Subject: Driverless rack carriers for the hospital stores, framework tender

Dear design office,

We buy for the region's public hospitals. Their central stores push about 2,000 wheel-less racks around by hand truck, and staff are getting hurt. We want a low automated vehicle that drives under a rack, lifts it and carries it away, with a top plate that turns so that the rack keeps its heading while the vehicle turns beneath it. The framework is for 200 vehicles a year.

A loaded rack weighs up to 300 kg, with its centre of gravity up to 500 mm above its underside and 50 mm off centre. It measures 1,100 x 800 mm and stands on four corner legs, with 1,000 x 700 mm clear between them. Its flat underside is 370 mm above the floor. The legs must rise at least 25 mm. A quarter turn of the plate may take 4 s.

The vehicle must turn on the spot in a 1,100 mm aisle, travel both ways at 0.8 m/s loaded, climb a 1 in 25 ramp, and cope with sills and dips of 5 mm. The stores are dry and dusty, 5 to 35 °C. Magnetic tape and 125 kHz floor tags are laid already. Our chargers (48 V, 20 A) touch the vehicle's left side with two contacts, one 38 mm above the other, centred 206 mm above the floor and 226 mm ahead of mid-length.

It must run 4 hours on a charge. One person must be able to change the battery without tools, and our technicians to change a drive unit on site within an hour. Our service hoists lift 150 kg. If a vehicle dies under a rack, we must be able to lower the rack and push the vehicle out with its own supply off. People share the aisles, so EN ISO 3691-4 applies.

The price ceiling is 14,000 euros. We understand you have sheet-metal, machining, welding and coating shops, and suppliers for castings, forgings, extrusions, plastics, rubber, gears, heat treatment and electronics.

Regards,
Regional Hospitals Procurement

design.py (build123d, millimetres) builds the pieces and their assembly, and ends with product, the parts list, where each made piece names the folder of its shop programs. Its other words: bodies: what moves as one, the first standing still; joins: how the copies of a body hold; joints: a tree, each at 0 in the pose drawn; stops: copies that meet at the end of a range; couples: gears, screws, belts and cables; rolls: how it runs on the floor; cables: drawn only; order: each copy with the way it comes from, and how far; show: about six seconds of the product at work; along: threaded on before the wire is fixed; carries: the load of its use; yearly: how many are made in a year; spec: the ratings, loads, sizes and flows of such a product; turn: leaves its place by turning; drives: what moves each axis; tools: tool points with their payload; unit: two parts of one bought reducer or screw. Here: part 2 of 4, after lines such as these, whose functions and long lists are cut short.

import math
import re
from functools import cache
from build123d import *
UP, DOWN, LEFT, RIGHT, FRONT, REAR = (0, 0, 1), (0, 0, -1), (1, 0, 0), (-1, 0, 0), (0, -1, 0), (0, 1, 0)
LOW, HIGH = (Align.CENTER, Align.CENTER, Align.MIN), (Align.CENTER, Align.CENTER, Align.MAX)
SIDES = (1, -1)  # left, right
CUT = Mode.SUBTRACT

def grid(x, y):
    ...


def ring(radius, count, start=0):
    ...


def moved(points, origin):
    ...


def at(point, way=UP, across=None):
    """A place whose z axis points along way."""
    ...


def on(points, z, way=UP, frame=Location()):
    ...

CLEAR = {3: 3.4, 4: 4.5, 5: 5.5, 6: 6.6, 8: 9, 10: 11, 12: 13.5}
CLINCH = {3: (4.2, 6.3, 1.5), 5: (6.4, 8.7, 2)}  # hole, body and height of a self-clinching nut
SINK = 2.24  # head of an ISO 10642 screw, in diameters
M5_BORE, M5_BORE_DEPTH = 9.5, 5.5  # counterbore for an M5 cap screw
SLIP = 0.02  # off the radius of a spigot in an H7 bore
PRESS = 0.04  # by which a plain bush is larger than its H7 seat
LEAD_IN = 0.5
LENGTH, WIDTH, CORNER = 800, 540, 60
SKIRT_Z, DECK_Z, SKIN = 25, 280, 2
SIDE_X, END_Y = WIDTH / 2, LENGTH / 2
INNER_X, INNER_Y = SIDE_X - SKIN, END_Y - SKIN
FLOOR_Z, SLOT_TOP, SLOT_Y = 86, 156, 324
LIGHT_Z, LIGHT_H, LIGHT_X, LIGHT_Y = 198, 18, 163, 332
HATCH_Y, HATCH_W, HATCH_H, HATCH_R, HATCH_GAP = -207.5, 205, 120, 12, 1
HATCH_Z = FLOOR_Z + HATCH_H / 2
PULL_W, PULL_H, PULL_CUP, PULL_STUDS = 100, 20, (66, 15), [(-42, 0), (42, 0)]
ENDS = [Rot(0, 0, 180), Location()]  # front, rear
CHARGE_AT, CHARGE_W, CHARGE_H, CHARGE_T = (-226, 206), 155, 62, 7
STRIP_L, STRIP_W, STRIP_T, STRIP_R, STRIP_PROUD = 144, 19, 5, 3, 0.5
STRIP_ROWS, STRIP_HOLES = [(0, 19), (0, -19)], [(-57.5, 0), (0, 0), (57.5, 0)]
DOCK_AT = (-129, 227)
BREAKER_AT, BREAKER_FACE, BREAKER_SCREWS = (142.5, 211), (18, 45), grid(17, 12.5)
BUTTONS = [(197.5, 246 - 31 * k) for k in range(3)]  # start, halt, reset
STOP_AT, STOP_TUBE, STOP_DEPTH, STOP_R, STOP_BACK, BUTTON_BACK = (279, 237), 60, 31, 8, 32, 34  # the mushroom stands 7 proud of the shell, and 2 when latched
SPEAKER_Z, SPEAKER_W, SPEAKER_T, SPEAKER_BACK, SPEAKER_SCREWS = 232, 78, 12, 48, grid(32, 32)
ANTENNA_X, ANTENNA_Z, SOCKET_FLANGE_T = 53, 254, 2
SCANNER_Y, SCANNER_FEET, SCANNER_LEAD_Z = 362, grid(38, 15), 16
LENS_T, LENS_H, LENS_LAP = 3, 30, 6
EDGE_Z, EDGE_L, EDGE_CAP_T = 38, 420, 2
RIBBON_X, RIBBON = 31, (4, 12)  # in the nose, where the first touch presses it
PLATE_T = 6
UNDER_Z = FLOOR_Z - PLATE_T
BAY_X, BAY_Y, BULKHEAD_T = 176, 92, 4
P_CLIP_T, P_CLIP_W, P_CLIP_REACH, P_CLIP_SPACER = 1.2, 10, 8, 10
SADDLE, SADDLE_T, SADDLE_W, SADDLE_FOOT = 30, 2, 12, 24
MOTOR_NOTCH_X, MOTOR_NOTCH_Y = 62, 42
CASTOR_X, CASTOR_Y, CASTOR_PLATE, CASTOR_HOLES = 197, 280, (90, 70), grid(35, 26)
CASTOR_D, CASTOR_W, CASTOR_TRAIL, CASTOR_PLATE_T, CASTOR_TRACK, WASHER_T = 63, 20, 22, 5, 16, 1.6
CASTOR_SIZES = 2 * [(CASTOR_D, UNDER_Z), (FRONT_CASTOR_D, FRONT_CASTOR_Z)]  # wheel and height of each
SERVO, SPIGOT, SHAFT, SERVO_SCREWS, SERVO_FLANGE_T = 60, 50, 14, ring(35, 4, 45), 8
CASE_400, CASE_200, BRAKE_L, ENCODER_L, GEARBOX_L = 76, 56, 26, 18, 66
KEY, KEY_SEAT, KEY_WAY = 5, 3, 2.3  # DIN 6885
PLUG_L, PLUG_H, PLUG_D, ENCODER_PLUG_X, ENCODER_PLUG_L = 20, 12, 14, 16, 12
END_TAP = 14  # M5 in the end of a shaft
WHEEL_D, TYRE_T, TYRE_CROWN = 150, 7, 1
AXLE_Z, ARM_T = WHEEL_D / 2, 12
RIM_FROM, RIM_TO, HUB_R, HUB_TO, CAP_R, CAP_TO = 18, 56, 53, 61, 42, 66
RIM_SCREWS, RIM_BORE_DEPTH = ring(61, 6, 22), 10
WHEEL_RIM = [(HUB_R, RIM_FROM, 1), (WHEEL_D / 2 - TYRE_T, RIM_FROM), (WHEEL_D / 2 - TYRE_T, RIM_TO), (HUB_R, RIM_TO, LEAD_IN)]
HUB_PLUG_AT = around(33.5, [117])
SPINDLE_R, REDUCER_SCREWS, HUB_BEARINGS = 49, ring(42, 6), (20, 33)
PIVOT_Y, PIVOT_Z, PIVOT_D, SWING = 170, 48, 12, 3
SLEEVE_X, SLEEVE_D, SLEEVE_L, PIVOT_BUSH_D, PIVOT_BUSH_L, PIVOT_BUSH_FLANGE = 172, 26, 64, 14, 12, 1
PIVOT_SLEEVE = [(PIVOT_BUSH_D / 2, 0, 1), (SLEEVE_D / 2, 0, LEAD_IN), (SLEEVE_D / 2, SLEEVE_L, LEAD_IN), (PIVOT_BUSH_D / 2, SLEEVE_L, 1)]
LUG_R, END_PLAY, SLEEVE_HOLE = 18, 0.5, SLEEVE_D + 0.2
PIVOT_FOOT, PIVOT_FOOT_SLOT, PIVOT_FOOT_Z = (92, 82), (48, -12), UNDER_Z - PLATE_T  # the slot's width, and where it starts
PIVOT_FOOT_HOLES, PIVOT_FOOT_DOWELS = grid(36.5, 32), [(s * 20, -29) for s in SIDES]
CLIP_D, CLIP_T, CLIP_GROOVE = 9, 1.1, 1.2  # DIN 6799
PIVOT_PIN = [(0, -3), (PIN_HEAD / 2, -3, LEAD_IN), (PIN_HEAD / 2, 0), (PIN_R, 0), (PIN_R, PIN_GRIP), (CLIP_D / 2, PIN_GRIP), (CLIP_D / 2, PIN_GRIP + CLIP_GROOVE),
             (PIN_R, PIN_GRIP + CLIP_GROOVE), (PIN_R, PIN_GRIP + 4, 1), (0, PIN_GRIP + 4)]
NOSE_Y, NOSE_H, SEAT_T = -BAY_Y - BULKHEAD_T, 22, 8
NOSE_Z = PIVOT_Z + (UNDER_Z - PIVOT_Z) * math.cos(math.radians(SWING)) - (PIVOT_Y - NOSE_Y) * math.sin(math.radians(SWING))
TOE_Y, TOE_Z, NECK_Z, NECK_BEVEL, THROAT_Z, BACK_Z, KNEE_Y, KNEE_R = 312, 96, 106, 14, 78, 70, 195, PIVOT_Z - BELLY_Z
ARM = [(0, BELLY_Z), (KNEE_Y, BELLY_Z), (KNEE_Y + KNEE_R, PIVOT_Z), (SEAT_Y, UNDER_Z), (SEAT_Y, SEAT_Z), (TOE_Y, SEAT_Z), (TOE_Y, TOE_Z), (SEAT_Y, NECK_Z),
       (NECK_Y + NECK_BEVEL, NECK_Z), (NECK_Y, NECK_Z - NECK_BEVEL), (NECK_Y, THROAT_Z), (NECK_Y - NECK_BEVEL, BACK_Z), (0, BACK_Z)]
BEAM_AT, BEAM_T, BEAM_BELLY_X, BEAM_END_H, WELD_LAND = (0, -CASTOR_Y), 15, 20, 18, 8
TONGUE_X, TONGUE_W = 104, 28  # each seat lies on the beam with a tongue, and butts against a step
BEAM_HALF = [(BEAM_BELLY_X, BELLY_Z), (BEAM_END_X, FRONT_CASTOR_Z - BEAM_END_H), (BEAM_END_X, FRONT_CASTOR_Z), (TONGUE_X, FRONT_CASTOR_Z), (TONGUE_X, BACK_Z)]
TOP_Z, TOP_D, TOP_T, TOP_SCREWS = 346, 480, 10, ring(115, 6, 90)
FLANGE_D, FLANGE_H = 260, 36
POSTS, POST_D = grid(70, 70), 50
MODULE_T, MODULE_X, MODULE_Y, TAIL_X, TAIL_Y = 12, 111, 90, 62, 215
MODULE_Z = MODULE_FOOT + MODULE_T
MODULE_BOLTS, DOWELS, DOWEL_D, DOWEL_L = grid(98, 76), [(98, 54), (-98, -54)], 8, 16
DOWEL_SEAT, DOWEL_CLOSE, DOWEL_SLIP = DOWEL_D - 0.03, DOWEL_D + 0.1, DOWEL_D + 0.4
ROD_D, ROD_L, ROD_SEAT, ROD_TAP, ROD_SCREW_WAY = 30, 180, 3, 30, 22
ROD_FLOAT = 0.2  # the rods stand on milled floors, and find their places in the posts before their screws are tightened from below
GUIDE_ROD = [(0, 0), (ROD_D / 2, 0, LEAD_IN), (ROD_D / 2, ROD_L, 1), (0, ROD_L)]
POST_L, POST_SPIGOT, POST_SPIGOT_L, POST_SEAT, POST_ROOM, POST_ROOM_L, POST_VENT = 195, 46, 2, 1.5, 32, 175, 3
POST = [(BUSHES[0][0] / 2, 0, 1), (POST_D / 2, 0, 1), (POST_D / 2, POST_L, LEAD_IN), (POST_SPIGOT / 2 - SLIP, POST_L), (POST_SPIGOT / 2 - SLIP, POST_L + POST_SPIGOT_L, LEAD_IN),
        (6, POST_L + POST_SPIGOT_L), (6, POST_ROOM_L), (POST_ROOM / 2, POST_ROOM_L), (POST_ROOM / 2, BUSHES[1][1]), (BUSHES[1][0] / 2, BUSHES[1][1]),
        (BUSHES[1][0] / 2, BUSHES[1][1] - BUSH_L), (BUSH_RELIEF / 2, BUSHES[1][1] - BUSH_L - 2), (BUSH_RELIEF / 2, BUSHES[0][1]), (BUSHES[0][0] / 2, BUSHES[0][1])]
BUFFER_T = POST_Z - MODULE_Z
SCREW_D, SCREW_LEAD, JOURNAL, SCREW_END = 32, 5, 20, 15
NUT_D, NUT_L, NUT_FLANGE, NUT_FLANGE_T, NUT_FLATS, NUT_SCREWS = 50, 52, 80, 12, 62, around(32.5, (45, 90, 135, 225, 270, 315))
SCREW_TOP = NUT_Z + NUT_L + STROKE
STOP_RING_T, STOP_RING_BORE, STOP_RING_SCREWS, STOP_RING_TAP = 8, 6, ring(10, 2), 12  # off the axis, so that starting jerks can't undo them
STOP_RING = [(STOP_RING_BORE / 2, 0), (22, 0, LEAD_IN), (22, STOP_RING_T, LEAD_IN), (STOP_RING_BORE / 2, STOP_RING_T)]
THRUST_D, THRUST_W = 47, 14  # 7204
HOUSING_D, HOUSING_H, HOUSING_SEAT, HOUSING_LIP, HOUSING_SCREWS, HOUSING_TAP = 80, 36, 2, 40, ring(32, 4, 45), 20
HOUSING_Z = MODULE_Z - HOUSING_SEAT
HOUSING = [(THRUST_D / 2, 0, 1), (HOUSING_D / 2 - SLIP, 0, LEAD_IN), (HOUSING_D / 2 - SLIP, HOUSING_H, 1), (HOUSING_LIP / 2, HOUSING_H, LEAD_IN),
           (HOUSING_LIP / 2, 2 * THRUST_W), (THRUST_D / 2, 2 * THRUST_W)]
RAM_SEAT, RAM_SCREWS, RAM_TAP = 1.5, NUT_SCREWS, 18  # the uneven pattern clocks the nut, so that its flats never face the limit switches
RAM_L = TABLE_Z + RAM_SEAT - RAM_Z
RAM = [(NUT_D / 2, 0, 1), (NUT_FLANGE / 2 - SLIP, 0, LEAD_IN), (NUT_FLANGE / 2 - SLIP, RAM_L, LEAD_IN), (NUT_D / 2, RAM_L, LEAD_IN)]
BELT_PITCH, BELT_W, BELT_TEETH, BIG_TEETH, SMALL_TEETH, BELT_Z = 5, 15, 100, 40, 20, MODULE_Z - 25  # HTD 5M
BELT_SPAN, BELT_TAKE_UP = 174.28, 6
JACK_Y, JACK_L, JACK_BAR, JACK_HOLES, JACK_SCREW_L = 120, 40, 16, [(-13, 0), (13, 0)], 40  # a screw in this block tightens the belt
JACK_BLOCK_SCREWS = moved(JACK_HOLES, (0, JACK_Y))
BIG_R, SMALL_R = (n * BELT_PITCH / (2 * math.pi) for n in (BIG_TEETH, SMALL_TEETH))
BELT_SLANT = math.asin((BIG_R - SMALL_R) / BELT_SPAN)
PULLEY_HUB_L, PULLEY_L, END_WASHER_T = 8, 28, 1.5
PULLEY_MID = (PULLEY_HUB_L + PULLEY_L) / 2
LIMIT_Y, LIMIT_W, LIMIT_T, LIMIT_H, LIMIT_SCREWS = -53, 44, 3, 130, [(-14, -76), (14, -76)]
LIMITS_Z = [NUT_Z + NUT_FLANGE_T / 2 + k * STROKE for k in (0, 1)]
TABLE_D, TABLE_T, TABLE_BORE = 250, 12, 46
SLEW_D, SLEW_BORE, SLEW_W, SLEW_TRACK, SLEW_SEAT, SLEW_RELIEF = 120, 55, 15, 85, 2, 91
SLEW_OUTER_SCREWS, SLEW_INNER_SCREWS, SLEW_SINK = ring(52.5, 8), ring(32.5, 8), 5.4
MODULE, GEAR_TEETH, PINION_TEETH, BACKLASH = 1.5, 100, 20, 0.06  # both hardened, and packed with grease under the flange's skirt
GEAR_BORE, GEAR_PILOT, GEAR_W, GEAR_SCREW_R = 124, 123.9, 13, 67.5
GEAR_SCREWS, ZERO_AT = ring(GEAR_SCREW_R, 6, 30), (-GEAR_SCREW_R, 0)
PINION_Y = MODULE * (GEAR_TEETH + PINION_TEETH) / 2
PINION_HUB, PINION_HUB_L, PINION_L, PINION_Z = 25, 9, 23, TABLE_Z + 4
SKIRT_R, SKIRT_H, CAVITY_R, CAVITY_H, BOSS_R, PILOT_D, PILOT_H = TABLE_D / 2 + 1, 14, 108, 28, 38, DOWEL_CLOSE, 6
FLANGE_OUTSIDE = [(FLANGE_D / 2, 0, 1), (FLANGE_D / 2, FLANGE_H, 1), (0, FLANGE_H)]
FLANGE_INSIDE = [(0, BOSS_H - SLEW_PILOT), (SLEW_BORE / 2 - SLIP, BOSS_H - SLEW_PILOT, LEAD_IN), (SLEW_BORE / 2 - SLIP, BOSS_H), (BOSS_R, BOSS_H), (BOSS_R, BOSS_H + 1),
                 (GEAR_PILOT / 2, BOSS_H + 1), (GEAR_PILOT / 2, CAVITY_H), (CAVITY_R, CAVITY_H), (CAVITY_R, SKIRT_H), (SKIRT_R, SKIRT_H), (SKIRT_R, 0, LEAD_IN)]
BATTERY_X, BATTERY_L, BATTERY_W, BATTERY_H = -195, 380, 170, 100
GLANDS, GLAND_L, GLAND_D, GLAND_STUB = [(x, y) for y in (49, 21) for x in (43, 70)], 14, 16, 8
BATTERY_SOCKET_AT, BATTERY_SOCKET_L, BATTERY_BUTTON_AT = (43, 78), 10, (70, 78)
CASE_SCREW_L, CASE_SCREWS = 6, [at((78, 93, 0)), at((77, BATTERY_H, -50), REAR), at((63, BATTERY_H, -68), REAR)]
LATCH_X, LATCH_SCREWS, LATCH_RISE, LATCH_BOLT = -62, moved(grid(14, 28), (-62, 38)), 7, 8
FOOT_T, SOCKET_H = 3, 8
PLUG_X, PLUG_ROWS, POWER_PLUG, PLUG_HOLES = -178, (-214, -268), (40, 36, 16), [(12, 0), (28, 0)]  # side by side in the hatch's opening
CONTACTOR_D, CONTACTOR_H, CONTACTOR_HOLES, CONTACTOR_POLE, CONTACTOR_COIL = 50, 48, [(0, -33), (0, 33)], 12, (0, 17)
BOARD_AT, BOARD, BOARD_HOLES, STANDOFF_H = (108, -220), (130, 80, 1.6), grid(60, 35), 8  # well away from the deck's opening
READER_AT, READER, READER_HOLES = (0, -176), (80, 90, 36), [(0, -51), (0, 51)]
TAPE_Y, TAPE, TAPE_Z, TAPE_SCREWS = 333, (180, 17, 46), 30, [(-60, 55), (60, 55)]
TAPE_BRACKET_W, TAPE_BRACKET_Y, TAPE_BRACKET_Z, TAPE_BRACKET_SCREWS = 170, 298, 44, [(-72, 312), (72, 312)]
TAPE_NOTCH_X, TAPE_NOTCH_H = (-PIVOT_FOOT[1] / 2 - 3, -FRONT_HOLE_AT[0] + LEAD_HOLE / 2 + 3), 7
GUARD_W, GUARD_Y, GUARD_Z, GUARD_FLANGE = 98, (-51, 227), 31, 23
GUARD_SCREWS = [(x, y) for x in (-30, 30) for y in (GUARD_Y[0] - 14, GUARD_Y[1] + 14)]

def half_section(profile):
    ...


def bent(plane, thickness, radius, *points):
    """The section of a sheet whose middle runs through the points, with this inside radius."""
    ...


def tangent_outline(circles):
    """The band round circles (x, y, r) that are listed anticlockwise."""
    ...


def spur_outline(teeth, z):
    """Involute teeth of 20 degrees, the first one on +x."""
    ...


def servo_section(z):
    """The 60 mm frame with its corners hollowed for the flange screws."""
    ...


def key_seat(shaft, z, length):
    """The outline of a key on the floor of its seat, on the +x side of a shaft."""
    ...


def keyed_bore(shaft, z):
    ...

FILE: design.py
@cache
def make_tape_bracket():
    y, z = TAPE_Y - SKIN / 2, UNDER_Z - SKIN / 2
    with BuildPart() as bracket:
        extrude(bent(Plane.YZ, SKIN, SKIN, (TAPE_BRACKET_Y, z), (y, z), (y, TAPE_BRACKET_Z)), amount=TAPE_BRACKET_W / 2, both=True)
        with Locations(*TAPE_BRACKET_SCREWS):
            Hole(CLEAR[4] / 2)
        with BuildSketch(Plane.XZ):  # clears the grommet and the castor beam's bracket
            with Locations((sum(TAPE_NOTCH_X) / 2, UNDER_Z)):
                RectangleRounded(TAPE_NOTCH_X[1] - TAPE_NOTCH_X[0], 2 * TAPE_NOTCH_H, SKIN)
        extrude(amount=TAPE_Y, dir=REAR, mode=CUT)
        with Locations(*[at((x, TAPE_Y, height), REAR) for x, height in TAPE_SCREWS]):
            Hole(CLEAR[4] / 2, SKIN)
    return bracket.part


@cache
def make_belt_guard():
    (y0, y1), top = GUARD_Y, UNDER_Z - SKIN / 2
    with BuildPart() as guard:
        extrude(bent(Plane.YZ, SKIN, SKIN, (y0 - GUARD_FLANGE, top), (y0, top), (y0, GUARD_Z), (y1, GUARD_Z), (y1, top), (y1 + GUARD_FLANGE, top)), amount=GUARD_W / 2, both=True)
        with Locations(*GUARD_SCREWS):
            Hole(CLEAR[4] / 2)
    return guard.part


# ---------------------------------------------------------------- drive units

ARM_PIVOT = (PIVOT_Y, PIVOT_Z - AXLE_Z)


@cache
def make_swing_arm():
    """About the axle; x points to the rear and y up. Its neck rises through the base plate and over the castor."""
    with BuildPart() as arm:
        with BuildSketch():
            Circle(SPINDLE_R)
            with Locations((KNEE_Y, PIVOT_Z - AXLE_Z)):
                Circle(KNEE_R)
            Polygon(*moved(ARM, (0, -AXLE_Z)), align=None)
            with Locations((0, NOSE_Z - AXLE_Z)):
                Rectangle(-NOSE_Y, NOSE_H, align=(Align.MAX, Align.MAX))
        extrude(amount=ARM_T)
        Hole(SPIGOT / 2)
        chamfer(arm.edges().filter_by(GeomType.CIRCLE).filter_by(lambda e: abs(e.radius - SPIGOT / 2) < 0.01), LEAD_IN)
        with Locations(ARM_PIVOT):
            Hole(SLEEVE_HOLE / 2)
        with Locations(*REDUCER_SCREWS):
            Hole(CLEAR[6] / 2)
        with Locations(*SERVO_SCREWS):
            Hole(5 / 2)
    return arm.part


@cache
def make_pivot_foot():
    """Its slot, open to the rear, straddles the arm's neck."""
    with BuildPart() as foot:
        with BuildSketch() as outline:
            Rectangle(*PIVOT_FOOT)
            with Locations((0, PIVOT_FOOT_SLOT[1])):
                Rectangle(PIVOT_FOOT_SLOT[0], PIVOT_FOOT[1], align=(Align.CENTER, Align.MIN), mode=CUT)
            fillet(outline.vertices(), 5)
            for points, d in ((PIVOT_FOOT_HOLES, CLEAR[6]), (PIVOT_FOOT_DOWELS, DOWEL_CLOSE)):
                with Locations(*points):
                    Circle(d / 2, mode=CUT)
        extrude(amount=PLATE_T)
    return foot.part


@cache
def make_pivot_lug():
    with BuildPart() as lug:
        with BuildSketch():
            Circle(LUG_R)
            Rectangle(2 * LUG_R, PIVOT_FOOT_Z - PIVOT_Z, align=(Align.CENTER, Align.MIN))
            Circle(PIVOT_D / 2, mode=CUT)
        extrude(amount=PLATE_T)
    return lug.part


@cache
def make_pivot_sleeve():
    with BuildPart() as sleeve:
        revolve(half_section(PIVOT_SLEEVE), Axis.Z)
    return sleeve.part


@cache
def make_castor_seat():
    with BuildPart() as seat:
        with BuildSketch():
            RectangleRounded(*CASTOR_PLATE, 8)
            with Locations(*CASTOR_HOLES):
                Circle(6 / 2, mode=CUT)
        extrude(amount=SEAT_T)
    return seat.part


@cache
def make_castor_beam():
    """About its pivot; x points to the left and y up."""
    half = moved(BEAM_HALF, (0, -PIVOT_Z))
    with BuildPart() as beam:
        with BuildSketch():
            Polygon(*half, *[(-x, y) for x, y in half[::-1]], align=None)
        extrude(amount=BEAM_T)
        Hole(SLEEVE_HOLE / 2)
    return beam.part


@cache
def make_beam_seat():
    """About the castor's swivel; its tongue points to -x. One 6 mm fillet weld runs along both sides of the beam and round its end."""
    x, y = (size / 2 for size in CASTOR_PLATE)
    half = [(x, y), (-x, y), (TONGUE_X - CASTOR_X, TONGUE_W / 2)]
    with BuildPart() as seat:
        with BuildSketch() as outline:
            Polygon(*half, *[(px, -py) for px, py in half[::-1]], align=None)
            fillet(outline.vertices(), 8)
            with Locations(*CASTOR_HOLES):
                Circle(6 / 2, mode=CUT)
        extrude(amount=SEAT_T)
    return seat.part


@cache
def make_pivot_pin():
    with BuildPart() as pin:
        revolve(half_section(PIVOT_PIN), Axis.Z)
    return pin.part


@cache
def make_wheel_rim():
    with BuildPart() as rim:
        revolve(half_section(WHEEL_RIM), Axis.Z)
        with Locations(*on(RIM_SCREWS, RIM_TO)):
            CounterBoreHole(CLEAR[5] / 2, M5_BORE / 2, RIM_BORE_DEPTH)
    return rim.part


@cache
def make_tyre():
    inner, outer = WHEEL_D / 2 - TYRE_T, WHEEL_D / 2
    with BuildPart() as tyre:
        with BuildSketch(Plane.XZ) as section:
            with BuildLine():
                Polyline((outer - TYRE_CROWN, RIM_FROM), (inner, RIM_FROM), (inner, RIM_TO), (outer - TYRE_CROWN, RIM_TO))
                ThreePointArc((outer - TYRE_CROWN, RIM_TO), (outer, (RIM_FROM + RIM_TO) / 2), (outer - TYRE_CROWN, RIM_FROM))
            make_face()
            fillet(section.vertices().group_by(Axis.X)[-1], 1.5)
        revolve(axis=Axis.Z)
    return tyre.part


# ---------------------------------------------------------------- lift and turn module

@cache
def make_module_base():
    x, y, nx, ny = MODULE_X, MODULE_Y, MOTOR_NOTCH_X, MOTOR_NOTCH_Y
    half = [(x, -y), (x, -ny), (nx, -ny), (nx, ny), (x, ny), (x, y), (TAIL_X, y), (TAIL_X, TAIL_Y)]
    with BuildPart() as base:
        with BuildSketch() as outline:
            Polygon(*half, *[(-px, py) for px, py in half[::-1]], align=None)
            fillet(outline.vertices(), 8)
            with Locations((0, BELT_SPAN)):  # the lift motor slides in these to tighten the belt
                SlotCenterToCenter(BELT_TAKE_UP, SPIGOT + 0.4, rotation=90, mode=CUT)
                with Locations(*SERVO_SCREWS):
                    SlotCenterToCenter(BELT_TAKE_UP, CLEAR[5], rotation=90, mode=CUT)
            Circle(HOUSING_LIP / 2, mode=CUT)
            for points, d in ((MODULE_BOLTS, 10), (DOWELS, DOWEL_SLIP), (LIMIT_SCREWS, 5)):
                with Locations(*points):
                    Circle(d / 2, mode=CUT)
        extrude(amount=MODULE_T)
        with Locations((0, 0, MODULE_T)):
            Hole(HOUSING_D / 2, HOUSING_SEAT)
        with Locations(*on(POSTS, MODULE_T)):
            CounterBoreHole(CLEAR[12] / 2, ROD_D / 2 + ROD_FLOAT, ROD_SEAT)
        for points, d in ((HOUSING_SCREWS, 6), (JACK_BLOCK_SCREWS, 5)):
            with Locations(*on(points, 0, DOWN)):
                CounterSinkHole(CLEAR[d] / 2, SINK * d / 2, counter_sink_angle=90)
    return base.part


@cache
def make_jack_block():
    with BuildPart() as block:
        Box(JACK_L, JACK_BAR, JACK_BAR)
        with Locations(*JACK_HOLES, at((0, 0, 0), REAR)):
            Hole(5 / 2)
    return block.part


@cache
def make_guide_rod():
    with BuildPart() as rod:
        revolve(half_section(GUIDE_ROD), Axis.Z)
        with Locations(at((0, 0, 0), DOWN)):
            Hole(12 / 2, ROD_TAP)
    return rod.part


@cache
def make_buffer():
    with BuildPart() as buffer:
        Cylinder(POST_D / 2 - 1, BUFFER_T, align=LOW)
        Hole(ROD_D / 2 + 0.5)
    return buffer.part


POST_VENT_Z = POST_ROOM_L - 4


@cache
def make_post():
    with BuildPart() as post:
        revolve(half_section(POST), Axis.Z)
        with Locations(at((-POST_D / 2, 0, POST_VENT_Z), RIGHT)):  # vent, on the inner side
            Hole(POST_VENT / 2, POST_D / 2)
    return post.part


@cache
def make_bearing_housing():
    with BuildPart() as housing:
        revolve(half_section(HOUSING), Axis.Z)
        with Locations(*on(HOUSING_SCREWS, 0, DOWN)):
            Hole(6 / 2, HOUSING_TAP)
    return housing.part


@cache
def make_ram():
    with BuildPart() as ram:
        revolve(half_section(RAM), Axis.Z)
        with Locations(*on(NUT_SCREWS, 0, DOWN)):
            Hole(8 / 2, RAM_TAP)
        with Locations(*on(RAM_SCREWS, RAM_L)):
            Hole(6 / 2, RAM_TAP)
    return ram.part


@cache
def make_stop_ring():
    with BuildPart() as stop:
        revolve(half_section(STOP_RING), Axis.Z)
        with Locations(*on(STOP_RING_SCREWS, STOP_RING_T)):
            CounterSinkHole(CLEAR[5] / 2, SINK * 5 / 2, counter_sink_angle=90)
    return stop.part


@cache
def make_limit_bracket():
    y = LIMIT_Y - LIMIT_T / 2
    with BuildPart() as bracket:
        extrude(bent(Plane.YZ, LIMIT_T, LIMIT_T, (2 - MODULE_Y, LIMIT_T / 2), (y, LIMIT_T / 2), (y, LIMIT_H)), amount=LIMIT_W / 2, both=True)
        with Locations(*LIMIT_SCREWS):
            Hole(CLEAR[5] / 2)
        with Locations(*[at((0, LIMIT_Y, z - MODULE_Z), REAR) for z in LIMITS_Z]):
            Hole(8.4 / 2, LIMIT_T)
    return bracket.part


TURN_SCREWS = moved(SERVO_SCREWS, (0, PINION_Y))
RELIEF_Z = TABLE_T - SLEW_SEAT - 1


@cache
def make_lift_table():
    with BuildPart() as table:
        Cylinder(TABLE_D / 2, TABLE_T, align=LOW)
        Hole(TABLE_BORE / 2)
        with Locations((0, 0, TABLE_T)):
            Hole(SLEW_D / 2, SLEW_SEAT)
            Hole(SLEW_RELIEF / 2, TABLE_T - RELIEF_Z)
        Hole(NUT_FLANGE / 2, RAM_SEAT)
        with Locations(*POSTS):
            Hole(POST_SPIGOT / 2, POST_SEAT)
        with Locations(*on(POSTS, TABLE_T)):
            CounterSinkHole(CLEAR[12] / 2, SINK * 12 / 2, counter_sink_angle=90)
        with Locations(*on(RAM_SCREWS, RELIEF_Z)):
            CounterSinkHole(CLEAR[6] / 2, SINK * 6 / 2, counter_sink_angle=90)
        with Locations(*on(TURN_SCREWS, TABLE_T)):
            CounterBoreHole(CLEAR[5] / 2, M5_BORE / 2, M5_BORE_DEPTH)
        for points, d in (([(0, PINION_Y)], SPIGOT), (SLEW_OUTER_SCREWS, 5), ([ZERO_AT], 8)):
            with Locations(*points):
                Hole(d / 2)
    return table.part


@cache
def make_ring_gear():
    with BuildPart() as gear:
        extrude(spur_outline(GEAR_TEETH, 0), amount=GEAR_W, dir=UP)
        Hole(GEAR_BORE / 2)
        chamfer(gear.edges().filter_by(GeomType.CIRCLE).filter_by(lambda e: abs(e.radius - GEAR_BORE / 2) < 0.01), LEAD_IN)
        with Locations(*GEAR_SCREWS):
            Hole(5 / 2)
        with Locations(ZERO_AT):  # a screw head here passes the zero switch at 0.8; the gear stays 3 from it
            Hole(4 / 2)
    return gear.part


@cache
def make_pinion():
    with BuildPart() as pinion:
        Cylinder(PINION_HUB / 2, PINION_HUB_L, align=LOW)
        extrude(spur_outline(PINION_TEETH, PINION_HUB_L), amount=PINION_L - PINION_HUB_L, dir=UP)
        with Locations(at((0, 0, 0), DOWN)):
            CounterSinkHole(SHAFT / 2, SHAFT / 2 + LEAD_IN, counter_sink_angle=90)
        extrude(keyed_bore(SHAFT, 0), amount=PINION_L, mode=CUT)
        with Locations(at((0, PINION_HUB / 2, PINION_HUB_L / 2), REAR)):
            Hole(5 / 2, PINION_HUB / 2)
    return pinion.part


@cache
def make_plate_flange():
    with BuildPart() as flange:
        revolve(half_section(FLANGE_INSIDE + FLANGE_OUTSIDE), Axis.Z)
        with Locations(*on(SLEW_INNER_SCREWS, FLANGE_H)):
            CounterBoreHole(CLEAR[5] / 2, M5_BORE / 2, M5_BORE_DEPTH)
        with Locations(*on(GEAR_SCREWS, FLANGE_H)):
            CounterSinkHole(CLEAR[5] / 2, SINK * 5 / 2, counter_sink_angle=90)
        with Locations(*TOP_SCREWS):
            Hole(8 / 2)
        Hole(DOWEL_SEAT / 2)
    return flange.part


TOP_CHAMFER = 1


@cache
def make_top_plate():
    with BuildPart() as plate:
        Cylinder(TOP_D / 2, TOP_T, align=LOW)
        chamfer(plate.edges().filter_by(GeomType.CIRCLE), TOP_CHAMFER)
        Hole(PILOT_D / 2, PILOT_H)
        with Locations(*on(TOP_SCREWS, TOP_T)):
            CounterSinkHole(CLEAR[8] / 2, SINK * 8 / 2, counter_sink_angle=90)
    return plate.part


@cache
def make_io_board():
    with BuildPart() as board:
        with BuildSketch():
            RectangleRounded(*BOARD[:2], 3)
            with Locations(*BOARD_HOLES):
                Circle(3.2 / 2, mode=CUT)
        extrude(amount=BOARD[2])
    return board.part


# ---------------------------------------------------------------- standard parts

def hexagon(across, z):
    with BuildSketch(Plane.XY.offset(z)) as outline:
        RegularPolygon(across / 2, 6, major_radius=False)
    return outline.sketch


@cache
def make_cap_screw(d, length):
    head, key = {3: (5.5, 2.5), 4: (7, 3), 5: (8.5, 4), 6: (10, 5), 8: (13, 6), 10: (16, 8), 12: (18, 10)}[d]
    with BuildPart() as screw:
        revolve(half_section([(0, -length), (d / 2, -length, d / 10), (d / 2, 0), (head / 2, 0), (head / 2, d, d / 10), (0, d)]), Axis.Z)
        extrude(hexagon(key, d), amount=-0.55 * d, mode=CUT)
    return screw.part


@cache
def make_sunk_screw(d, length):
    key = {4: 2.5, 5: 3, 6: 4, 8: 5, 12: 8}[d]
    with BuildPart() as screw:
        revolve(half_section([(0, -length), (d / 2, -length, d / 10), (d / 2, (1 - SINK) * d / 2), (SINK * d / 2, 0), (0, 0)]), Axis.Z)
        extrude(hexagon(key, 0), amount=-0.44 * d, mode=CUT)
    return screw.part


@cache
def make_button_screw(d, length):
    head, key = {3: (5.7, 2), 4: (7.6, 2.5), 5: (9.5, 3), 6: (10.5, 4)}[d]
    high = 0.55 * d
    with BuildPart() as screw:
        with BuildSketch(Plane.XZ):
            with BuildLine():
                Polyline((0.62 * key, high), (0, high), (0, -length), (0.4 * d, -length), (d / 2, d / 10 - length), (d / 2, 0), (head / 2, 0), (head / 2, 0.15 * high))
                RadiusArc((0.62 * key, high), (head / 2, 0.15 * high), 0.6 * head)
            make_face()
        revolve(axis=Axis.Z)
        extrude(hexagon(key, high), amount=-0.35 * d, mode=CUT)
    return screw.part


@cache
def make_set_screw():
    with BuildPart() as screw:
        revolve(half_section([(0, -5), (2.5, -5, 0.6), (2.5, 0), (0, 0)]), Axis.Z)
        extrude(hexagon(2.5, 0), amount=-2, mode=CUT)
    return screw.part

@cache
def make_jack_screw():
    with BuildPart() as screw:
        revolve(half_section([(0, -JACK_SCREW_L), (2.5, -JACK_SCREW_L, 0.6), (2.5, 0), (0, 0)]), Axis.Z)
        extrude(hexagon(8, 0), amount=3.5)
    return screw.part


@cache
def make_nut(d, across, high):
    with BuildPart() as nut:
        extrude(hexagon(across, 0), amount=high)
        Hole(d / 2)
    return nut.part


@cache
def make_sleeve(bore, outer, length, edge=0):
    """Washers, spacers, bushes, seals and bearing rings."""
    with BuildPart() as sleeve:
        Cylinder(outer / 2, length, align=LOW)
        if bore:
            Hole(bore / 2)
        if edge:
            chamfer(sleeve.edges().filter_by(GeomType.CIRCLE), edge)
    return sleeve.part


@cache
def make_clinch_nut(d):
    hole, body, high = CLINCH[d]
    with BuildPart() as nut:
        revolve(half_section([(d / 2, -0.9), (hole / 2, -0.9), (hole / 2, 0), (body / 2, 0), (body / 2, high), (d / 2, high)]), Axis.Z)
    return nut.part


@cache
def make_key(length):
    with BuildPart() as key:
        with BuildSketch():
            SlotOverall(length, KEY)
        extrude(amount=KEY)
    return key.part


@cache
def make_e_clip():
    with BuildPart() as clip:
        with BuildSketch():
            Circle(18.5 / 2)
            Circle(CLIP_D / 2, mode=CUT)
            Rectangle(10, 7.6, align=(Align.MIN, Align.CENTER), mode=CUT)
        extrude(amount=CLIP_T)
    return clip.part


@cache
def make_pivot_bush():
    bore, outer, flange = PIVOT_D / 2, (PIVOT_BUSH_D + PRESS) / 2, PIVOT_BUSH_FLANGE
    with BuildPart() as bush:
        revolve(half_section([(bore, flange - PIVOT_BUSH_L), (outer, flange - PIVOT_BUSH_L, 0.4), (outer, 0), (10, 0), (10, flange), (bore, flange, 0.4)]), Axis.Z)
    return bush.part


@cache
def make_grommet(hole, bore, sheet):
    inner, neck, lip, half = bore / 2, hole / 2, hole / 2 + min(2, hole / 10), sheet / 2
    with BuildPart() as grommet:
        revolve(half_section([(inner, -half - 2, 0.5), (lip, -half - 2, 0.5), (lip, -half), (neck, -half), (neck, half), (lip, half), (lip, half + 2, 0.5), (inner, half + 2, 0.5)]), Axis.Z)
    return grommet.part


@cache
def make_p_clip(d):
    """About its screw; the cable runs along y, on the -x side."""
    reach = P_CLIP_REACH + d / 2
    with BuildPart() as clip:
        with BuildSketch(Plane.XZ):
            with Locations((-reach, 0)):
                Rectangle(reach + 5, 2 * P_CLIP_T, align=(Align.MIN, Align.MIN))
            with Locations((-reach, d / 2 + P_CLIP_T)):
                Circle(d / 2 + P_CLIP_T)
                Circle(d / 2, mode=CUT)
        extrude(amount=P_CLIP_W / 2, both=True)
        Hole(4.4 / 2)
    return clip.part


@cache
def make_saddle():
    """Sticks on z = 0; the cables run along x, and are laid in through the gate in its top."""
    outer = SADDLE + 2 * SADDLE_T
    with BuildPart() as saddle:
        with BuildSketch(Plane.YZ):
            with Locations((0, outer / 2)):
                RectangleRounded(outer, outer, 4)
                RectangleRounded(SADDLE, SADDLE, 2, mode=CUT)
                Rectangle(1, outer, align=(Align.CENTER, Align.MIN), mode=CUT)
        extrude(amount=SADDLE_W / 2, both=True)
        Box(SADDLE_FOOT, outer, SADDLE_T, align=LOW)
    return saddle.part


@cache
def make_ring_lug():
    with BuildPart() as lug:
        with BuildSketch():
            Circle(6)
            Rectangle(14, 7, align=(Align.MIN, Align.CENTER))
            Circle(3.2, mode=CUT)
        extrude(amount=1)
        with Locations(at((14, 0, 4), LEFT)):
            Cylinder(4, 10, align=LOW)
    return lug.part


# ---------------------------------------------------------------- bought drive parts

@cache
def make_motor_case(length):
    """Flange, stator and end shield, with the motor's plug."""
    with BuildPart() as case:
        with BuildSketch():
            RectangleRounded(SERVO, SERVO, 5)
            with Locations(*SERVO_SCREWS):
                Circle(CLEAR[5] / 2, mode=CUT)
        extrude(amount=-SERVO_FLANGE_T)
        extrude(servo_section(-SERVO_FLANGE_T), amount=SERVO_FLANGE_T - length)
        Cylinder(SPIGOT / 2 - SLIP, 3, align=LOW)
        with Locations((0, SERVO / 2 + PLUG_H / 2, 10 - length)):
            Box(PLUG_L, PLUG_H, PLUG_D)
        Hole(SHAFT / 2 + 0.04)
        with Locations((0, 0, -12)):
            Cylinder(15.5, length - 20, align=HIGH, mode=CUT)
    return case.part


@cache
def make_motor_brake(own_plug):
    with BuildPart() as brake:
        extrude(servo_section(0), amount=-BRAKE_L)
        if own_plug:
            with Locations((-ENCODER_PLUG_X, SERVO / 2 + PLUG_H / 2, -BRAKE_L / 2)):
                Box(ENCODER_PLUG_L, PLUG_H, PLUG_D)
        Hole(SHAFT / 2 + 0.5)
        with Locations((0, 0, -BRAKE_L / 2)):
            Cylinder(21, 5, mode=CUT)
    return brake.part


@cache
def make_motor_encoder():
    with BuildPart() as encoder:
        extrude(servo_section(0), amount=-ENCODER_L)
        with Locations((ENCODER_PLUG_X, SERVO / 2 + PLUG_H / 2, 0)):
            Box(ENCODER_PLUG_L, PLUG_H, PLUG_D)
        Cylinder(17, ENCODER_L - 4, align=HIGH, mode=CUT)
    return encoder.part


@cache
def make_motor_rotor(length, keyed):
    """Shaft, magnets, brake disc and encoder disc."""
    back = -length - BRAKE_L - 8
    with BuildPart() as rotor:
        revolve(half_section([(0, back), (SHAFT / 2, back), (SHAFT / 2, 30, LEAD_IN), (0, 30)]), Axis.Z)
        for z, radius, width in ((-length / 2 - 2, 15, length - 20.4), (-length - BRAKE_L / 2, 20, 4), (back + 1, 14, 2)):
            with Locations((0, 0, z)):
                Cylinder(radius, width)
        if keyed:
            extrude(key_seat(SHAFT, 17, 20), amount=KEY, mode=CUT)
    return rotor.part


@cache
def make_gearbox_case():
    with BuildPart() as case:
        for z in (0, 16 - GEARBOX_L):
            with BuildSketch(Plane.XY.offset(z)):
                RectangleRounded(SERVO, SERVO, 5)
            extrude(amount=-16)
        Cylinder(SERVO / 2 - 0.5, GEARBOX_L, align=HIGH)
        Cylinder(SPIGOT / 2 - SLIP, 3, align=LOW)
        Hole(SHAFT / 2 + 0.04)
        with Locations((0, 0, -14)):
            Cylinder(SPIGOT / 2, GEARBOX_L, align=HIGH, mode=CUT)
        with Locations(*SERVO_SCREWS):
            Hole(5 / 2, 12)
    return case.part


@cache
def make_gearbox_shaft(length, key_z, key_l):
    """Planet carrier and output shaft."""
    with BuildPart() as shaft:
        revolve(half_section([(0, -35.5), (SHAFT / 2 + 0.5, -35.5), (SHAFT / 2 + 0.5, -45), (24, -45), (24, -14.1), (SHAFT / 2, -14.1), (SHAFT / 2, length, LEAD_IN), (0, length)]), Axis.Z)
        extrude(key_seat(SHAFT, key_z, key_l), amount=KEY, mode=CUT)
        with Locations((0, 0, length)):
            Hole(5 / 2, END_TAP)
    return shaft.part


@cache
def make_reducer_spindle():
    with BuildPart() as spindle:
        revolve(half_section([(13.05, -5.5), (SPIGOT / 2 - SLIP, -5.5, LEAD_IN), (SPIGOT / 2 - SLIP, 0), (SPINDLE_R, 0), (SPINDLE_R, 9, 1), (32.5, 9), (32.5, 56, 1), (13.05, 56),
                              (13.05, 14.05), (16.05, 14.05), (16.05, 7.95), (13.05, 7.95)]), Axis.Z)
        with Locations(*REDUCER_SCREWS):
            Hole(6 / 2)
    return spindle.part


@cache
def make_reducer_hub():
    with BuildPart() as hub:
        with BuildSketch(Plane.XZ) as section:
            Polygon((42.5, 10), (67, 10), (67, RIM_FROM), (HUB_R - SLIP, RIM_FROM), (HUB_R - SLIP, HUB_TO), (CAP_R, HUB_TO), (CAP_R, CAP_TO), (0, CAP_TO), (0, 58), (36, 58), (36, 43), (42.5, 43), align=None)
            fillet(section.vertices().filter_by(lambda v: v.X > CAP_R + 1 and abs(v.Y - HUB_TO) < 0.01), 5)
            fillet(section.vertices().filter_by(lambda v: v.X > 1 and abs(v.Y - CAP_TO) < 0.01), 2.5)
        revolve(axis=Axis.Z)
        with Locations(*on(RIM_SCREWS, RIM_FROM)):
            Hole(5 / 2, 8)
        with Locations(*on(ring(34.5, 3, 90) + HUB_PLUG_AT, CAP_TO)):  # sunk screws of the cap, and the oil plug
            Hole(4.5, 4)
        with Locations(*on(ring(34.5, 3, 90), CAP_TO - 4)):
            Hole(2, 2)
        with Locations(*on(ring(34.5, 3, 30), CAP_TO)):
            Hole(2.2, 5)
    return hub.part


@cache
def make_hub_plug():
    with BuildPart() as plug:
        Cylinder(4.5, 4, align=HIGH)
        extrude(hexagon(3, 0), amount=-2.5, mode=CUT)
    return plug.part


@cache
def make_reducer_sun():
    with BuildPart() as sun:
        revolve(half_section([(0, -5), (13, -5), (13, 8), (16, 8), (16, 14), (13, 14), (13, 24), (6, 24), (6, 57), (0, 57)]), Axis.Z)
        extrude(keyed_bore(SHAFT, -5), amount=24, mode=CUT)
    return sun.part


@cache
def make_castor_plate():
    with BuildPart() as plate:
        with BuildSketch():
            RectangleRounded(*CASTOR_PLATE, 8)
            with Locations(*CASTOR_HOLES):
                Circle(CLEAR[6] / 2, mode=CUT)
        extrude(amount=-CASTOR_PLATE_T)
        Cylinder(30, 10, align=HIGH)
        Cylinder(8, 15, align=HIGH)
    return plate.part


CASTOR_AXLE, FRONT_CASTOR_AXLE = ((0, CASTOR_TRAIL, d / 2 - high) for d, high in CASTOR_SIZES[:2])


@cache
def make_castor_fork(axle):
    with BuildPart() as fork:
        with Locations((0, 0, -10.05)):
            Cylinder(30, 5.5, align=HIGH)
        with BuildSketch(Plane.YZ):
            Polygon((-24, -15), (CASTOR_TRAIL - 10, axle[2]), (CASTOR_TRAIL + 10, axle[2]), (28, -15), align=None)
            with Locations(axle[1:]):
                Circle(10)
        extrude(amount=CASTOR_TRACK - CASTOR_W / 2 - 0.1, both=True)
        with Locations(at(axle, LEFT)):
            Cylinder(6, 2 * CASTOR_TRACK + CASTOR_W + 1)
        with Locations(*[at((s * (CASTOR_TRACK + CASTOR_W / 2 + 0.1), *axle[1:]), (s, 0, 0)) for s in SIDES]):
            Cylinder(9, 2, align=LOW)
        Cylinder(8.05, 15.1, align=HIGH, mode=CUT)
    return fork.part


@cache
def make_castor_wheel(d):
    with BuildPart() as wheel:
        Cylinder(d / 2, CASTOR_W)
        fillet(wheel.edges().filter_by(GeomType.CIRCLE), 3)
        Hole(6.05)
    return wheel.part


SCREW_END_Z, PULLEY_TOP_Z, JOURNAL_TOP_Z = BELT_Z - PULLEY_MID, BELT_Z - PULLEY_MID + PULLEY_L, HOUSING_Z + 2 * THRUST_W
SCREW_KEY_Z, THREAD_Z = SCREW_END_Z + 14, JOURNAL_TOP_Z + 14


@cache
def make_ball_screw():
    with BuildPart() as screw:
        revolve(half_section([(0, SCREW_END_Z), (SCREW_END / 2, SCREW_END_Z, LEAD_IN), (SCREW_END / 2, PULLEY_TOP_Z), (JOURNAL / 2, PULLEY_TOP_Z, LEAD_IN), (JOURNAL / 2, JOURNAL_TOP_Z),
                              (14, JOURNAL_TOP_Z), (14, THREAD_Z), (SCREW_D / 2, THREAD_Z, 1), (SCREW_D / 2, SCREW_TOP, 1), (0, SCREW_TOP)]), Axis.Z)
        extrude(key_seat(SCREW_END, SCREW_KEY_Z, 20), amount=KEY, mode=CUT)
        with Locations(*on(STOP_RING_SCREWS, SCREW_TOP)):
            Hole(5 / 2, STOP_RING_TAP)
        with Locations(at((0, 0, SCREW_END_Z), DOWN)):
            Hole(5 / 2, END_TAP)
    return screw.part


@cache
def make_ball_nut():
    with BuildPart() as nut:
        Cylinder(NUT_FLANGE / 2, NUT_FLANGE_T, align=LOW)
        Box(NUT_FLATS, NUT_FLANGE, NUT_FLANGE_T, align=LOW, mode=Mode.INTERSECT)
        Cylinder(NUT_D / 2 - SLIP, NUT_L, align=LOW)
        chamfer(nut.edges().sort_by(Axis.Z)[-1], 0.8)
        Hole(SCREW_D / 2 + 0.2)
        with Locations(*NUT_SCREWS):
            Hole(CLEAR[8] / 2)
    return nut.part


@cache
def make_lock_nut():
    with BuildPart() as nut:
        revolve(half_section([(JOURNAL / 2, 0), (14, 0), (16, 2), (16, 10), (JOURNAL / 2, 10)]), Axis.Z)
        with PolarLocations(16, 4):
            Box(4, 4, 10, align=LOW, mode=CUT)
    return nut.part


def belt_point(s, h):
    """The point that lies s along the belt and h outside its pitch line; the big pulley is at the origin, the small one on +x."""
    a, run = BELT_SLANT, BELT_SPAN * math.cos(BELT_SLANT)
    wrap = SMALL_R * (math.pi - 2 * a)
    if s < run:
        return (BIG_R + h) * math.sin(a) + s * math.cos(a), (BIG_R + h) * math.cos(a) - s * math.sin(a)
    if s < run + wrap:
        t = math.pi / 2 - a - (s - run) / SMALL_R
        return BELT_SPAN + (SMALL_R + h) * math.cos(t), (SMALL_R + h) * math.sin(t)
    s -= run + wrap
    if s < run:
        return BELT_SPAN + (SMALL_R + h) * math.sin(a) - s * math.cos(a), -(SMALL_R + h) * math.cos(a) - s * math.sin(a)
    t = a - math.pi / 2 - (s - run) / BIG_R
    return (BIG_R + h) * math.cos(t), (BIG_R + h) * math.sin(t)


def groove_angle(tooth, centre_x):
    """Where that tooth of the belt lies on its pulley, with the belt running along y."""
    x, y = belt_point((tooth + 0.5) * BELT_PITCH, 0)
    return 90 + math.degrees(math.atan2(y, x - centre_x))


@cache
def make_belt():
    flank = [(0.58, -2.5), (1.07, -2.18), (1.44, -1.54), (1.8, -0.57)]  # half an HTD 5M tooth, from the pitch line
    inside = [belt_point((k + 0.5) * BELT_PITCH + u, h) for k in range(BELT_TEETH) for u, h in [(-u, h) for u, h in flank[::-1]] + flank]
    with BuildPart() as belt:
        extrude(tangent_outline([(0, 0, BIG_R + 1.2), (BELT_SPAN, 0, SMALL_R + 1.2)]), amount=BELT_W / 2, both=True)
        with BuildSketch():
            Polygon(*inside[::-1], align=None)
        extrude(amount=BELT_W, both=True, mode=CUT)
    return belt.part


@cache
def make_pulley(teeth, bore, start):
    outer = teeth * BELT_PITCH / (2 * math.pi) - 0.58
    with BuildPart() as pulley:
        with BuildSketch(Plane.XY.offset(PULLEY_HUB_L)):
            Circle(outer)
            with PolarLocations(outer, teeth, start):
                RectangleRounded(4.4, 3.2, 1.4, mode=CUT)
        extrude(amount=PULLEY_L - PULLEY_HUB_L)
        with Locations((0, 0, PULLEY_HUB_L), (0, 0, PULLEY_L - 1.5)):  # flanges
            Cylinder(outer + 2.7, 1.5, align=LOW)
        Cylinder(bore / 2 + 6, PULLEY_HUB_L, align=LOW)
        extrude(keyed_bore(bore, 0), amount=PULLEY_L, mode=CUT)
        with Locations(at((0, bore / 2 + 6, PULLEY_HUB_L / 2), REAR)):
            Hole(5 / 2, 7)
    return pulley.part


@cache
def make_slew_outer_ring():
    r, mid = SLEW_TRACK / 2 + 0.25, SLEW_W / 2
    with BuildPart() as outer:
        revolve(half_section([(r, 0), (SLEW_D / 2, 0, 0.7), (SLEW_D / 2, SLEW_W, 0.7), (r, SLEW_W), (r, mid + 4), (r + 4, mid), (r, mid - 4)]), Axis.Z)
        with Locations(*on(SLEW_OUTER_SCREWS, SLEW_W)):
            CounterBoreHole(CLEAR[5] / 2, M5_BORE / 2, SLEW_SINK)
    return outer.part


@cache
def make_slew_inner_ring():
    r, mid = SLEW_TRACK / 2 + 0.2, SLEW_W / 2
    with BuildPart() as inner:
        revolve(half_section([(SLEW_BORE / 2, 0, 0.7), (r, 0), (r, mid - 4), (r + 4, mid), (r, mid + 4), (r, SLEW_W), (SLEW_BORE / 2, SLEW_W, 0.7)]), Axis.Z)
        with Locations(*SLEW_INNER_SCREWS):
            Hole(5 / 2)
    return inner.part


@cache
def make_ball_ring(bore, outer, width, inner):
    """A ring of a ball bearing; the inner one carries the balls."""
    track, ball = (bore + outer) / 4, (outer - bore) / 7
    with BuildPart() as race:
        with BuildSketch(Plane.XZ):
            with Locations((bore / 2 if inner else track + ball / 2, 0)):
                Rectangle(track - ball / 2 - bore / 2, width, align=(Align.MIN, Align.MIN))
            with Locations((track, width / 2)):
                Circle(ball if inner else ball + 0.04, mode=Mode.ADD if inner else CUT)
        revolve(axis=Axis.Z)
    return race.part


# ---------------------------------------------------------------- bought fittings; z points out of the wall that holds them

@cache
def make_scanner():
    """Stands on z = 0 and looks along +y."""
    with BuildPart() as scanner:
        with BuildSketch():
            RectangleRounded(62, 66, 13)
        extrude(amount=33)
        fillet(scanner.faces().sort_by(Axis.Z)[-1].edges(), 4)
        for s in SIDES:  # cooling ribs round the front corners and along the brow
            with Locations((s * 18, 20, 3)):
                with PolarLocations(13, 5, 45 - s * 45 + 9, 90):
                    Box(3, 1.8, 30, align=LOW, mode=CUT)
        with Locations((0, 32, 28)):
            with GridLocations(4.5, 0, 8, 1):
                Box(1.8, 8, 6, align=LOW, mode=CUT)
        with Locations(*[at((x, 33, 7), REAR) for x in (-8, 0, 8)]):  # status lamps
            Hole(1.3, 0.8)
        with BuildSketch():
            with Locations(*SCANNER_FEET):
                Circle(4.5)
            with GridLocations(0, 2 * SCANNER_FEET[0][1], 1, 2):
                Rectangle(2 * SCANNER_FEET[0][0], 9)
        extrude(amount=3)
        with Locations(*SCANNER_FEET):
            Hole(CLEAR[3] / 2)
        revolve(half_section([(0, 33), (23.5, 33), (23.5, 50), (22, 51), (22, 64, 2), (0, 64)]), Axis.Z)
        with Locations((0, -24, 20)):
            Box(28, 17, 44, align=LOW)
    return scanner.part


@cache
def make_speaker():
    with BuildPart() as speaker:
        with BuildSketch():
            RectangleRounded(SPEAKER_W, SPEAKER_W, 3)
        extrude(amount=SPEAKER_T)
        fillet(speaker.faces().sort_by(Axis.Z)[-1].edges(), 2)
        with BuildSketch(Plane.XY.offset(SPEAKER_T)):  # grille
            with GridLocations(0, 6.4, 1, 11):
                Rectangle(SPEAKER_W, 2.8)
            Circle(33.5, mode=Mode.INTERSECT)
        extrude(amount=-5, mode=CUT)
        with Locations(*[(x, 0, 0) for x in (-21, 21)]):
            Box(2, 56, SPEAKER_T - 1, align=LOW)
        Cylinder(SPEAKER_BACK / 2, 22, align=HIGH)
        with Locations(*SPEAKER_SCREWS):
            Hole(4 / 2, 9.5)
    return speaker.part


@cache
def make_light_strip():
    radius = CORNER - SKIN - LENS_T
    with BuildPart() as strip:
        with BuildSketch():
            with BuildLine():
                CenterArc((0, 0), radius - 2, 8, 82)
                Line((0, radius - 2), (-26, radius - 2))
            trace(line_width=4)
        extrude(amount=6, both=True)
    return strip.part


@cache
def make_switch_ribbon():
    with BuildPart() as ribbon:
        with Locations((RIBBON_X, 0, 0)):
            Box(*RIBBON, EDGE_L - 6, align=(Align.MIN, Align.CENTER, Align.CENTER))
    return ribbon.part


@cache
def make_antenna():
    """A puck whose face rises to a flat crown."""
    with BuildPart() as antenna:
        revolve(half_section([(0, 0), (23, 0), (23, 12.5), (12, 16), (0, 16)]), Axis.Z)
        fillet(antenna.edges().filter_by(GeomType.CIRCLE).sort_by(Axis.Z)[1], 2.5)
        Cylinder(6, 14, align=HIGH)
    return antenna.part


@cache
def make_capped_socket(thread, cap, high, back):
    """A panel socket or sensor under its rubber cap, with strap and pull tab."""
    with BuildPart() as socket:
        Cylinder(cap / 2, high, align=LOW)
        fillet(socket.edges().sort_by(Axis.Z)[-1], 1.5)
        with BuildSketch(Plane.YZ):
            with Locations((cap / 2, high / 2)):
                SlotOverall(0.6 * cap, high - 0.4)
                SlotOverall(0.6 * cap - 2.4, high - 2.8, mode=CUT)
        extrude(amount=cap / 8, both=True)
        with Locations((0, -cap / 2, high - 3)):
            Cylinder(cap / 7, 1.5, align=LOW)
        Cylinder(thread / 2, back, align=HIGH)
    return socket.part


@cache
def make_button_body():
    with BuildPart() as body:
        revolve(half_section([(0, -BUTTON_BACK), (10, -BUTTON_BACK), (10, -16), (11, -16), (11, 0), (12.5, 0), (12.5, 2.2, 0.8), (10, 2.2), (10, 0.5), (7, 0.5), (7, 2.4, 0.3), (0, 2.4)]), Axis.Z)
    return body.part


@cache
def make_stop_body():
    with BuildPart() as body:
        revolve(half_section([(0, -STOP_BACK), (10, -STOP_BACK), (10, -13), (11, -13), (11, 0), (14.75, 0), (14.75, 11, 1), (9.1, 11), (9.1, 5), (0, 5)]), Axis.Z)
    return body.part


@cache
def make_stop_head():
    with BuildPart() as head:
        revolve(half_section([(0, 10), (9, 10), (9, 18), (15, 18), (20, 24), (20, 40), (0, 40)]), Axis.Z)
        fillet(head.edges().sort_by(Axis.Z)[-1], 3)
        with BuildSketch(Plane.XY.offset(40)):  # arrows for the twist release
            for a in (0, 120, 240):
                SlotArc(CenterArc((0, 0), 12, a, 80, mode=Mode.PRIVATE), 1.6)
        extrude(amount=-0.6, mode=CUT)
    return head.part


LEVER_PIVOT = at((0, -7, -4), LEFT)


@cache
def make_breaker():
    with BuildPart() as breaker:
        with Locations((0, 0, -1)):
            Box(*BREAKER_FACE, 15, align=HIGH)
        with Locations((0, 0, -16)):
            Box(BREAKER_FACE[0], 81, 56, align=HIGH)
        with Locations((0, 0, -SKIN)):  # panel clips
            Box(42, 34, 6, align=HIGH)
        with Locations(*BREAKER_SCREWS):
            Hole(3 / 2)
        with Locations(LEVER_PIVOT):
            Cylinder(5, 12, mode=CUT)
    return breaker.part


@cache
def make_breaker_lever():
    with BuildPart() as lever:
        with BuildSketch(Plane.YZ):
            Polygon((-14, -1), (0, -1), (-1, 3), (3, 8), (-1, 9), (-11, 3), align=None)
        extrude(amount=6, both=True)
        with Locations(LEVER_PIVOT):
            Cylinder(5, 12)
    return lever.part


@cache
def make_hatch_pull():
    with BuildPart() as pull:
        Box(PULL_W, PULL_H, 1.5, align=LOW)
        Box(*PULL_CUP, 12, align=HIGH)
        with Locations((0, 0, 1.5)):
            Box(PULL_CUP[0] - 2, PULL_CUP[1] - 2, 12, align=HIGH, mode=CUT)
        with BuildSketch(Plane.XZ):  # the bow, turned out
            with Locations((0, -9)):
                Circle(33)
                Circle(30.5, mode=CUT)
            Rectangle(PULL_W, 60, align=(Align.CENTER, Align.MIN), mode=Mode.INTERSECT)
        extrude(amount=PULL_CUP[1] / 2 - 1, both=True)
        with Locations((0, 0, -6)):  # the bar that the bow turns with, and its slotted screw
            Box(PULL_CUP[0], 5, 5)
            Cylinder(4, 5, align=LOW)
        with Locations((0, 0, -1)):
            Box(1, 8, 1.2, align=HIGH, mode=CUT)
        with Locations(*PULL_STUDS):
            Cylinder(2, 8, align=HIGH)
    return pull.part


@cache
def make_battery():
    """z points out of its face, with the folded handle, the data socket and the button."""
    with BuildPart() as battery:
        with BuildSketch():
            RectangleRounded(BATTERY_W, BATTERY_H, 2, align=(Align.CENTER, Align.MIN))
        extrude(amount=-BATTERY_L)
        with BuildSketch():
            with Locations((2, BATTERY_H / 2)):
                RectangleRounded(48, 80, 4)
                with Locations((-20, 0)):
                    Circle(12)
        extrude(amount=2)
        with Locations(at((11, BATTERY_H / 2, 3), REAR)):  # the handle's hinge, and its ribs
            Cylinder(4.5, 70)
        with Locations(*[(11, BATTERY_H / 2 + s * 22, 2) for s in SIDES]):
            Box(22, 4, 2.5, align=LOW)
        with BuildSketch(Plane.XY.offset(2)):
            with Locations((-4, BATTERY_H / 2)):
                RectangleRounded(36, 88, 9)
                RectangleRounded(26, 78, 4, mode=CUT)
        extrude(amount=5)
        with Locations(BATTERY_SOCKET_AT):
            Cylinder(9, BATTERY_SOCKET_L, align=LOW)
        with Locations(BATTERY_BUTTON_AT):
            Cylinder(9, 2, align=LOW)
            Cylinder(5, 3, align=LOW)
        with Locations(*LATCH_SCREWS):
            Hole(4 / 2, 8)
        with Locations(*GLANDS):
            Hole(GLAND_D / 2, GLAND_STUB + 3)
        with Locations(*CASE_SCREWS):
            CounterSinkHole(3 / 2, SINK * 3 / 2, CASE_SCREW_L, 90)
    return battery.part


@cache
def make_case_screw():
    """A sunk M3 cross-head screw of the battery's case."""
    with BuildPart() as screw:
        revolve(half_section([(0, -CASE_SCREW_L), (3 / 2, -CASE_SCREW_L, 0.3), (3 / 2, (1 - SINK) * 3 / 2), (SINK * 3 / 2, 0), (0, 0)]), Axis.Z)
        with PolarLocations(0, 2, angular_range=180):
            Box(3.4, 0.7, 1.2, align=HIGH, mode=CUT)
    return screw.part


@cache
def make_data_cap():
    """The data socket's rubber cap, hanging open on its strap, whose ring is stretched over the socket."""
    with BuildPart() as cap:
        with Locations((0, 0, 4)):
            Cylinder(10.5, 1.5, align=LOW)
            Box(18, 5, 1.5, align=(Align.MAX, Align.CENTER, Align.MIN))
            Hole(9 - PRESS)
        with Locations((-21, 0, 4)):
            Cylinder(9, 10, align=LOW)
        fillet(cap.edges().sort_by(Axis.Z)[-1], 2)
    return cap.part


@cache
def make_gland():
    with BuildPart() as gland:
        extrude(hexagon(20, 0), amount=4)
        revolve(half_section([(0, 4), (9.5, 4), (9.5, GLAND_L, 3), (0, GLAND_L)]), Axis.Z)
        Cylinder(GLAND_D / 2, GLAND_STUB, align=HIGH)
    return gland.part


@cache
def make_battery_latch():
    with BuildPart() as latch:
        with Locations((LATCH_X, 38)):
            Box(40, 72, 1.5, align=LOW)
            Box(15, 72, LATCH_RISE + 6, align=LOW)
        with Locations(at((LATCH_X, 2, LATCH_RISE), FRONT)):
            Cylinder(LATCH_BOLT / 2, 2 + PLATE_T, align=LOW)
        with Locations((LATCH_X, 18, LATCH_RISE)):
            Cylinder(3.5, 16, align=LOW)
        with Locations(*LATCH_SCREWS):
            Hole(CLEAR[4] / 2)
    return latch.part


@cache
def make_power_plug(fixed):
    """A half of a two-pole battery connector; the halves meet at x = 0."""
    with BuildPart() as plug:
        with BuildSketch(Plane.YZ):
            RectangleRounded(*POWER_PLUG[1:], 3, align=(Align.CENTER, Align.MIN))
        extrude(amount=POWER_PLUG[0] if fixed else -POWER_PLUG[0])
        if fixed:
            with Locations(*PLUG_HOLES):
                Hole(CLEAR[3] / 2)
    return plug.part


def make_device(size, holes, plugs=(), fins=0):
    """A cased unit on a foot, with its plugs on top and cooling grooves in its sides."""
    reach = [max(size[k], 2 * max(abs(h[k]) for h in holes) + 10) for k in (0, 1)]
    with BuildPart() as device:
        Box(*size, align=LOW)
        fillet(device.edges().filter_by(Axis.Z), 2)
        Box(*reach, FOOT_T, align=LOW)
        with Locations(*holes):
            Hole(CLEAR[5 if size == READER else 4] / 2)
        if plugs:
            with Locations(*on(plugs, size[2])):
                Box(13, 11, SOCKET_H, align=LOW)
        if fins:
            with Locations((0, 0, 8)):
                with GridLocations(size[0], (size[1] - 16) / fins, 2, fins):
                    Box(10, 4, size[2], align=LOW, mode=CUT)
    return device.part


@cache
def make_contactor():
    with BuildPart() as contactor:
        Cylinder(CONTACTOR_D / 2, CONTACTOR_H, align=LOW)
        chamfer(contactor.edges().sort_by(Axis.Z)[-1], 2)
        with BuildSketch():
            SlotOverall(78, 14, rotation=90)
            with Locations(*CONTACTOR_HOLES):
                Circle(CLEAR[4] / 2, mode=CUT)
        extrude(amount=FOOT_T)
        with Locations((0, 0, CONTACTOR_H)):  # shrouded terminals
            Box(3 * CONTACTOR_POLE, 20, SOCKET_H, align=LOW)
        with Locations((*CONTACTOR_COIL, CONTACTOR_H)):  # plug of the coil and the mirror contact
            Box(11, 8, SOCKET_H, align=LOW)
    return contactor.part


@cache
def make_tape_sensor():
    with BuildPart() as sensor:
        with Locations((0, TAPE_Y + TAPE[1] / 2, TAPE_Z)):
            Box(*TAPE, align=LOW)
        chamfer(sensor.edges().filter_by(Axis.X), 1)
        with Locations(*[at((x, TAPE_Y, z), FRONT) for x, z in TAPE_SCREWS]):
            Hole(4 / 2, 8)
    return sensor.part


# ---------------------------------------------------------------- places

def on_left(point, out=0):
    return at((SIDE_X + out, *point), LEFT)


def on_right(point, out=0):
    return at((-SIDE_X - out, *point), RIGHT, FRONT)


def across(x, y, z, width):
    """The same flat piece on the left and the right side; x is its inner face."""
    return [at((x, y, z), LEFT), at((-x - width, y, z), LEFT)]


def behind(place, depth=SKIN):
    return place * at((0, 0, -depth), DOWN)


def key_place(place, shaft, z):
    return place * at((shaft / 2 - KEY_SEAT, 0, z), LEFT, UP)


def set_screw_place(place, shaft, z):
    return place * at((0, shaft / 2 + 5, z), REAR)


def motor_parts(face, length):
    """Places of the brake and the encoder behind a motor's case."""
    return face * Pos(0, 0, -length), face * Pos(0, 0, -length - BRAKE_L)


BULKHEADS = [at((0, j * (BAY_Y + BULKHEAD_T / 2), 0), (0, -i, 0), (i, 0, 0)) for i, j in grid(1, 1)]
LAMPS = [at((i * (SIDE_X - CORNER), j * (END_Y - CORNER), LIGHT_Z), (0, 0, i * j), (i, 0, 0)) for i, j in grid(1, 1)]
EDGES = [end * at((0, END_Y, EDGE_Z), LEFT) for end in ENDS]
SCANNERS = [end * Pos(0, SCANNER_Y, FLOOR_Z) for end in ENDS]
SPEAKER, CHARGER, BREAKER = at((0, -END_Y, SPEAKER_Z), FRONT), on_left(CHARGE_AT), on_left(BREAKER_AT)
STOPS = [side(STOP_AT, -SKIN - STOP_DEPTH) for side in (on_left, on_right)]
DOCK, PUSH_BUTTONS = on_left(DOCK_AT), [on_left(p) for p in BUTTONS]
ANTENNAS = [at((s * ANTENNA_X, END_Y, ANTENNA_Z), REAR) for s in SIDES]
SERVICE, HATCH = at((0, END_Y, ANTENNA_Z), REAR, RIGHT), on_right((HATCH_Y, HATCH_Z))
HATCH_FRAME = at((-INNER_X, HATCH_Y, FLOOR_Z), LEFT)
STRIP_TOP = CHARGE_T + STRIP_PROUD
LUGS = on(STRIP_ROWS, -5.2, DOWN, CHARGER)
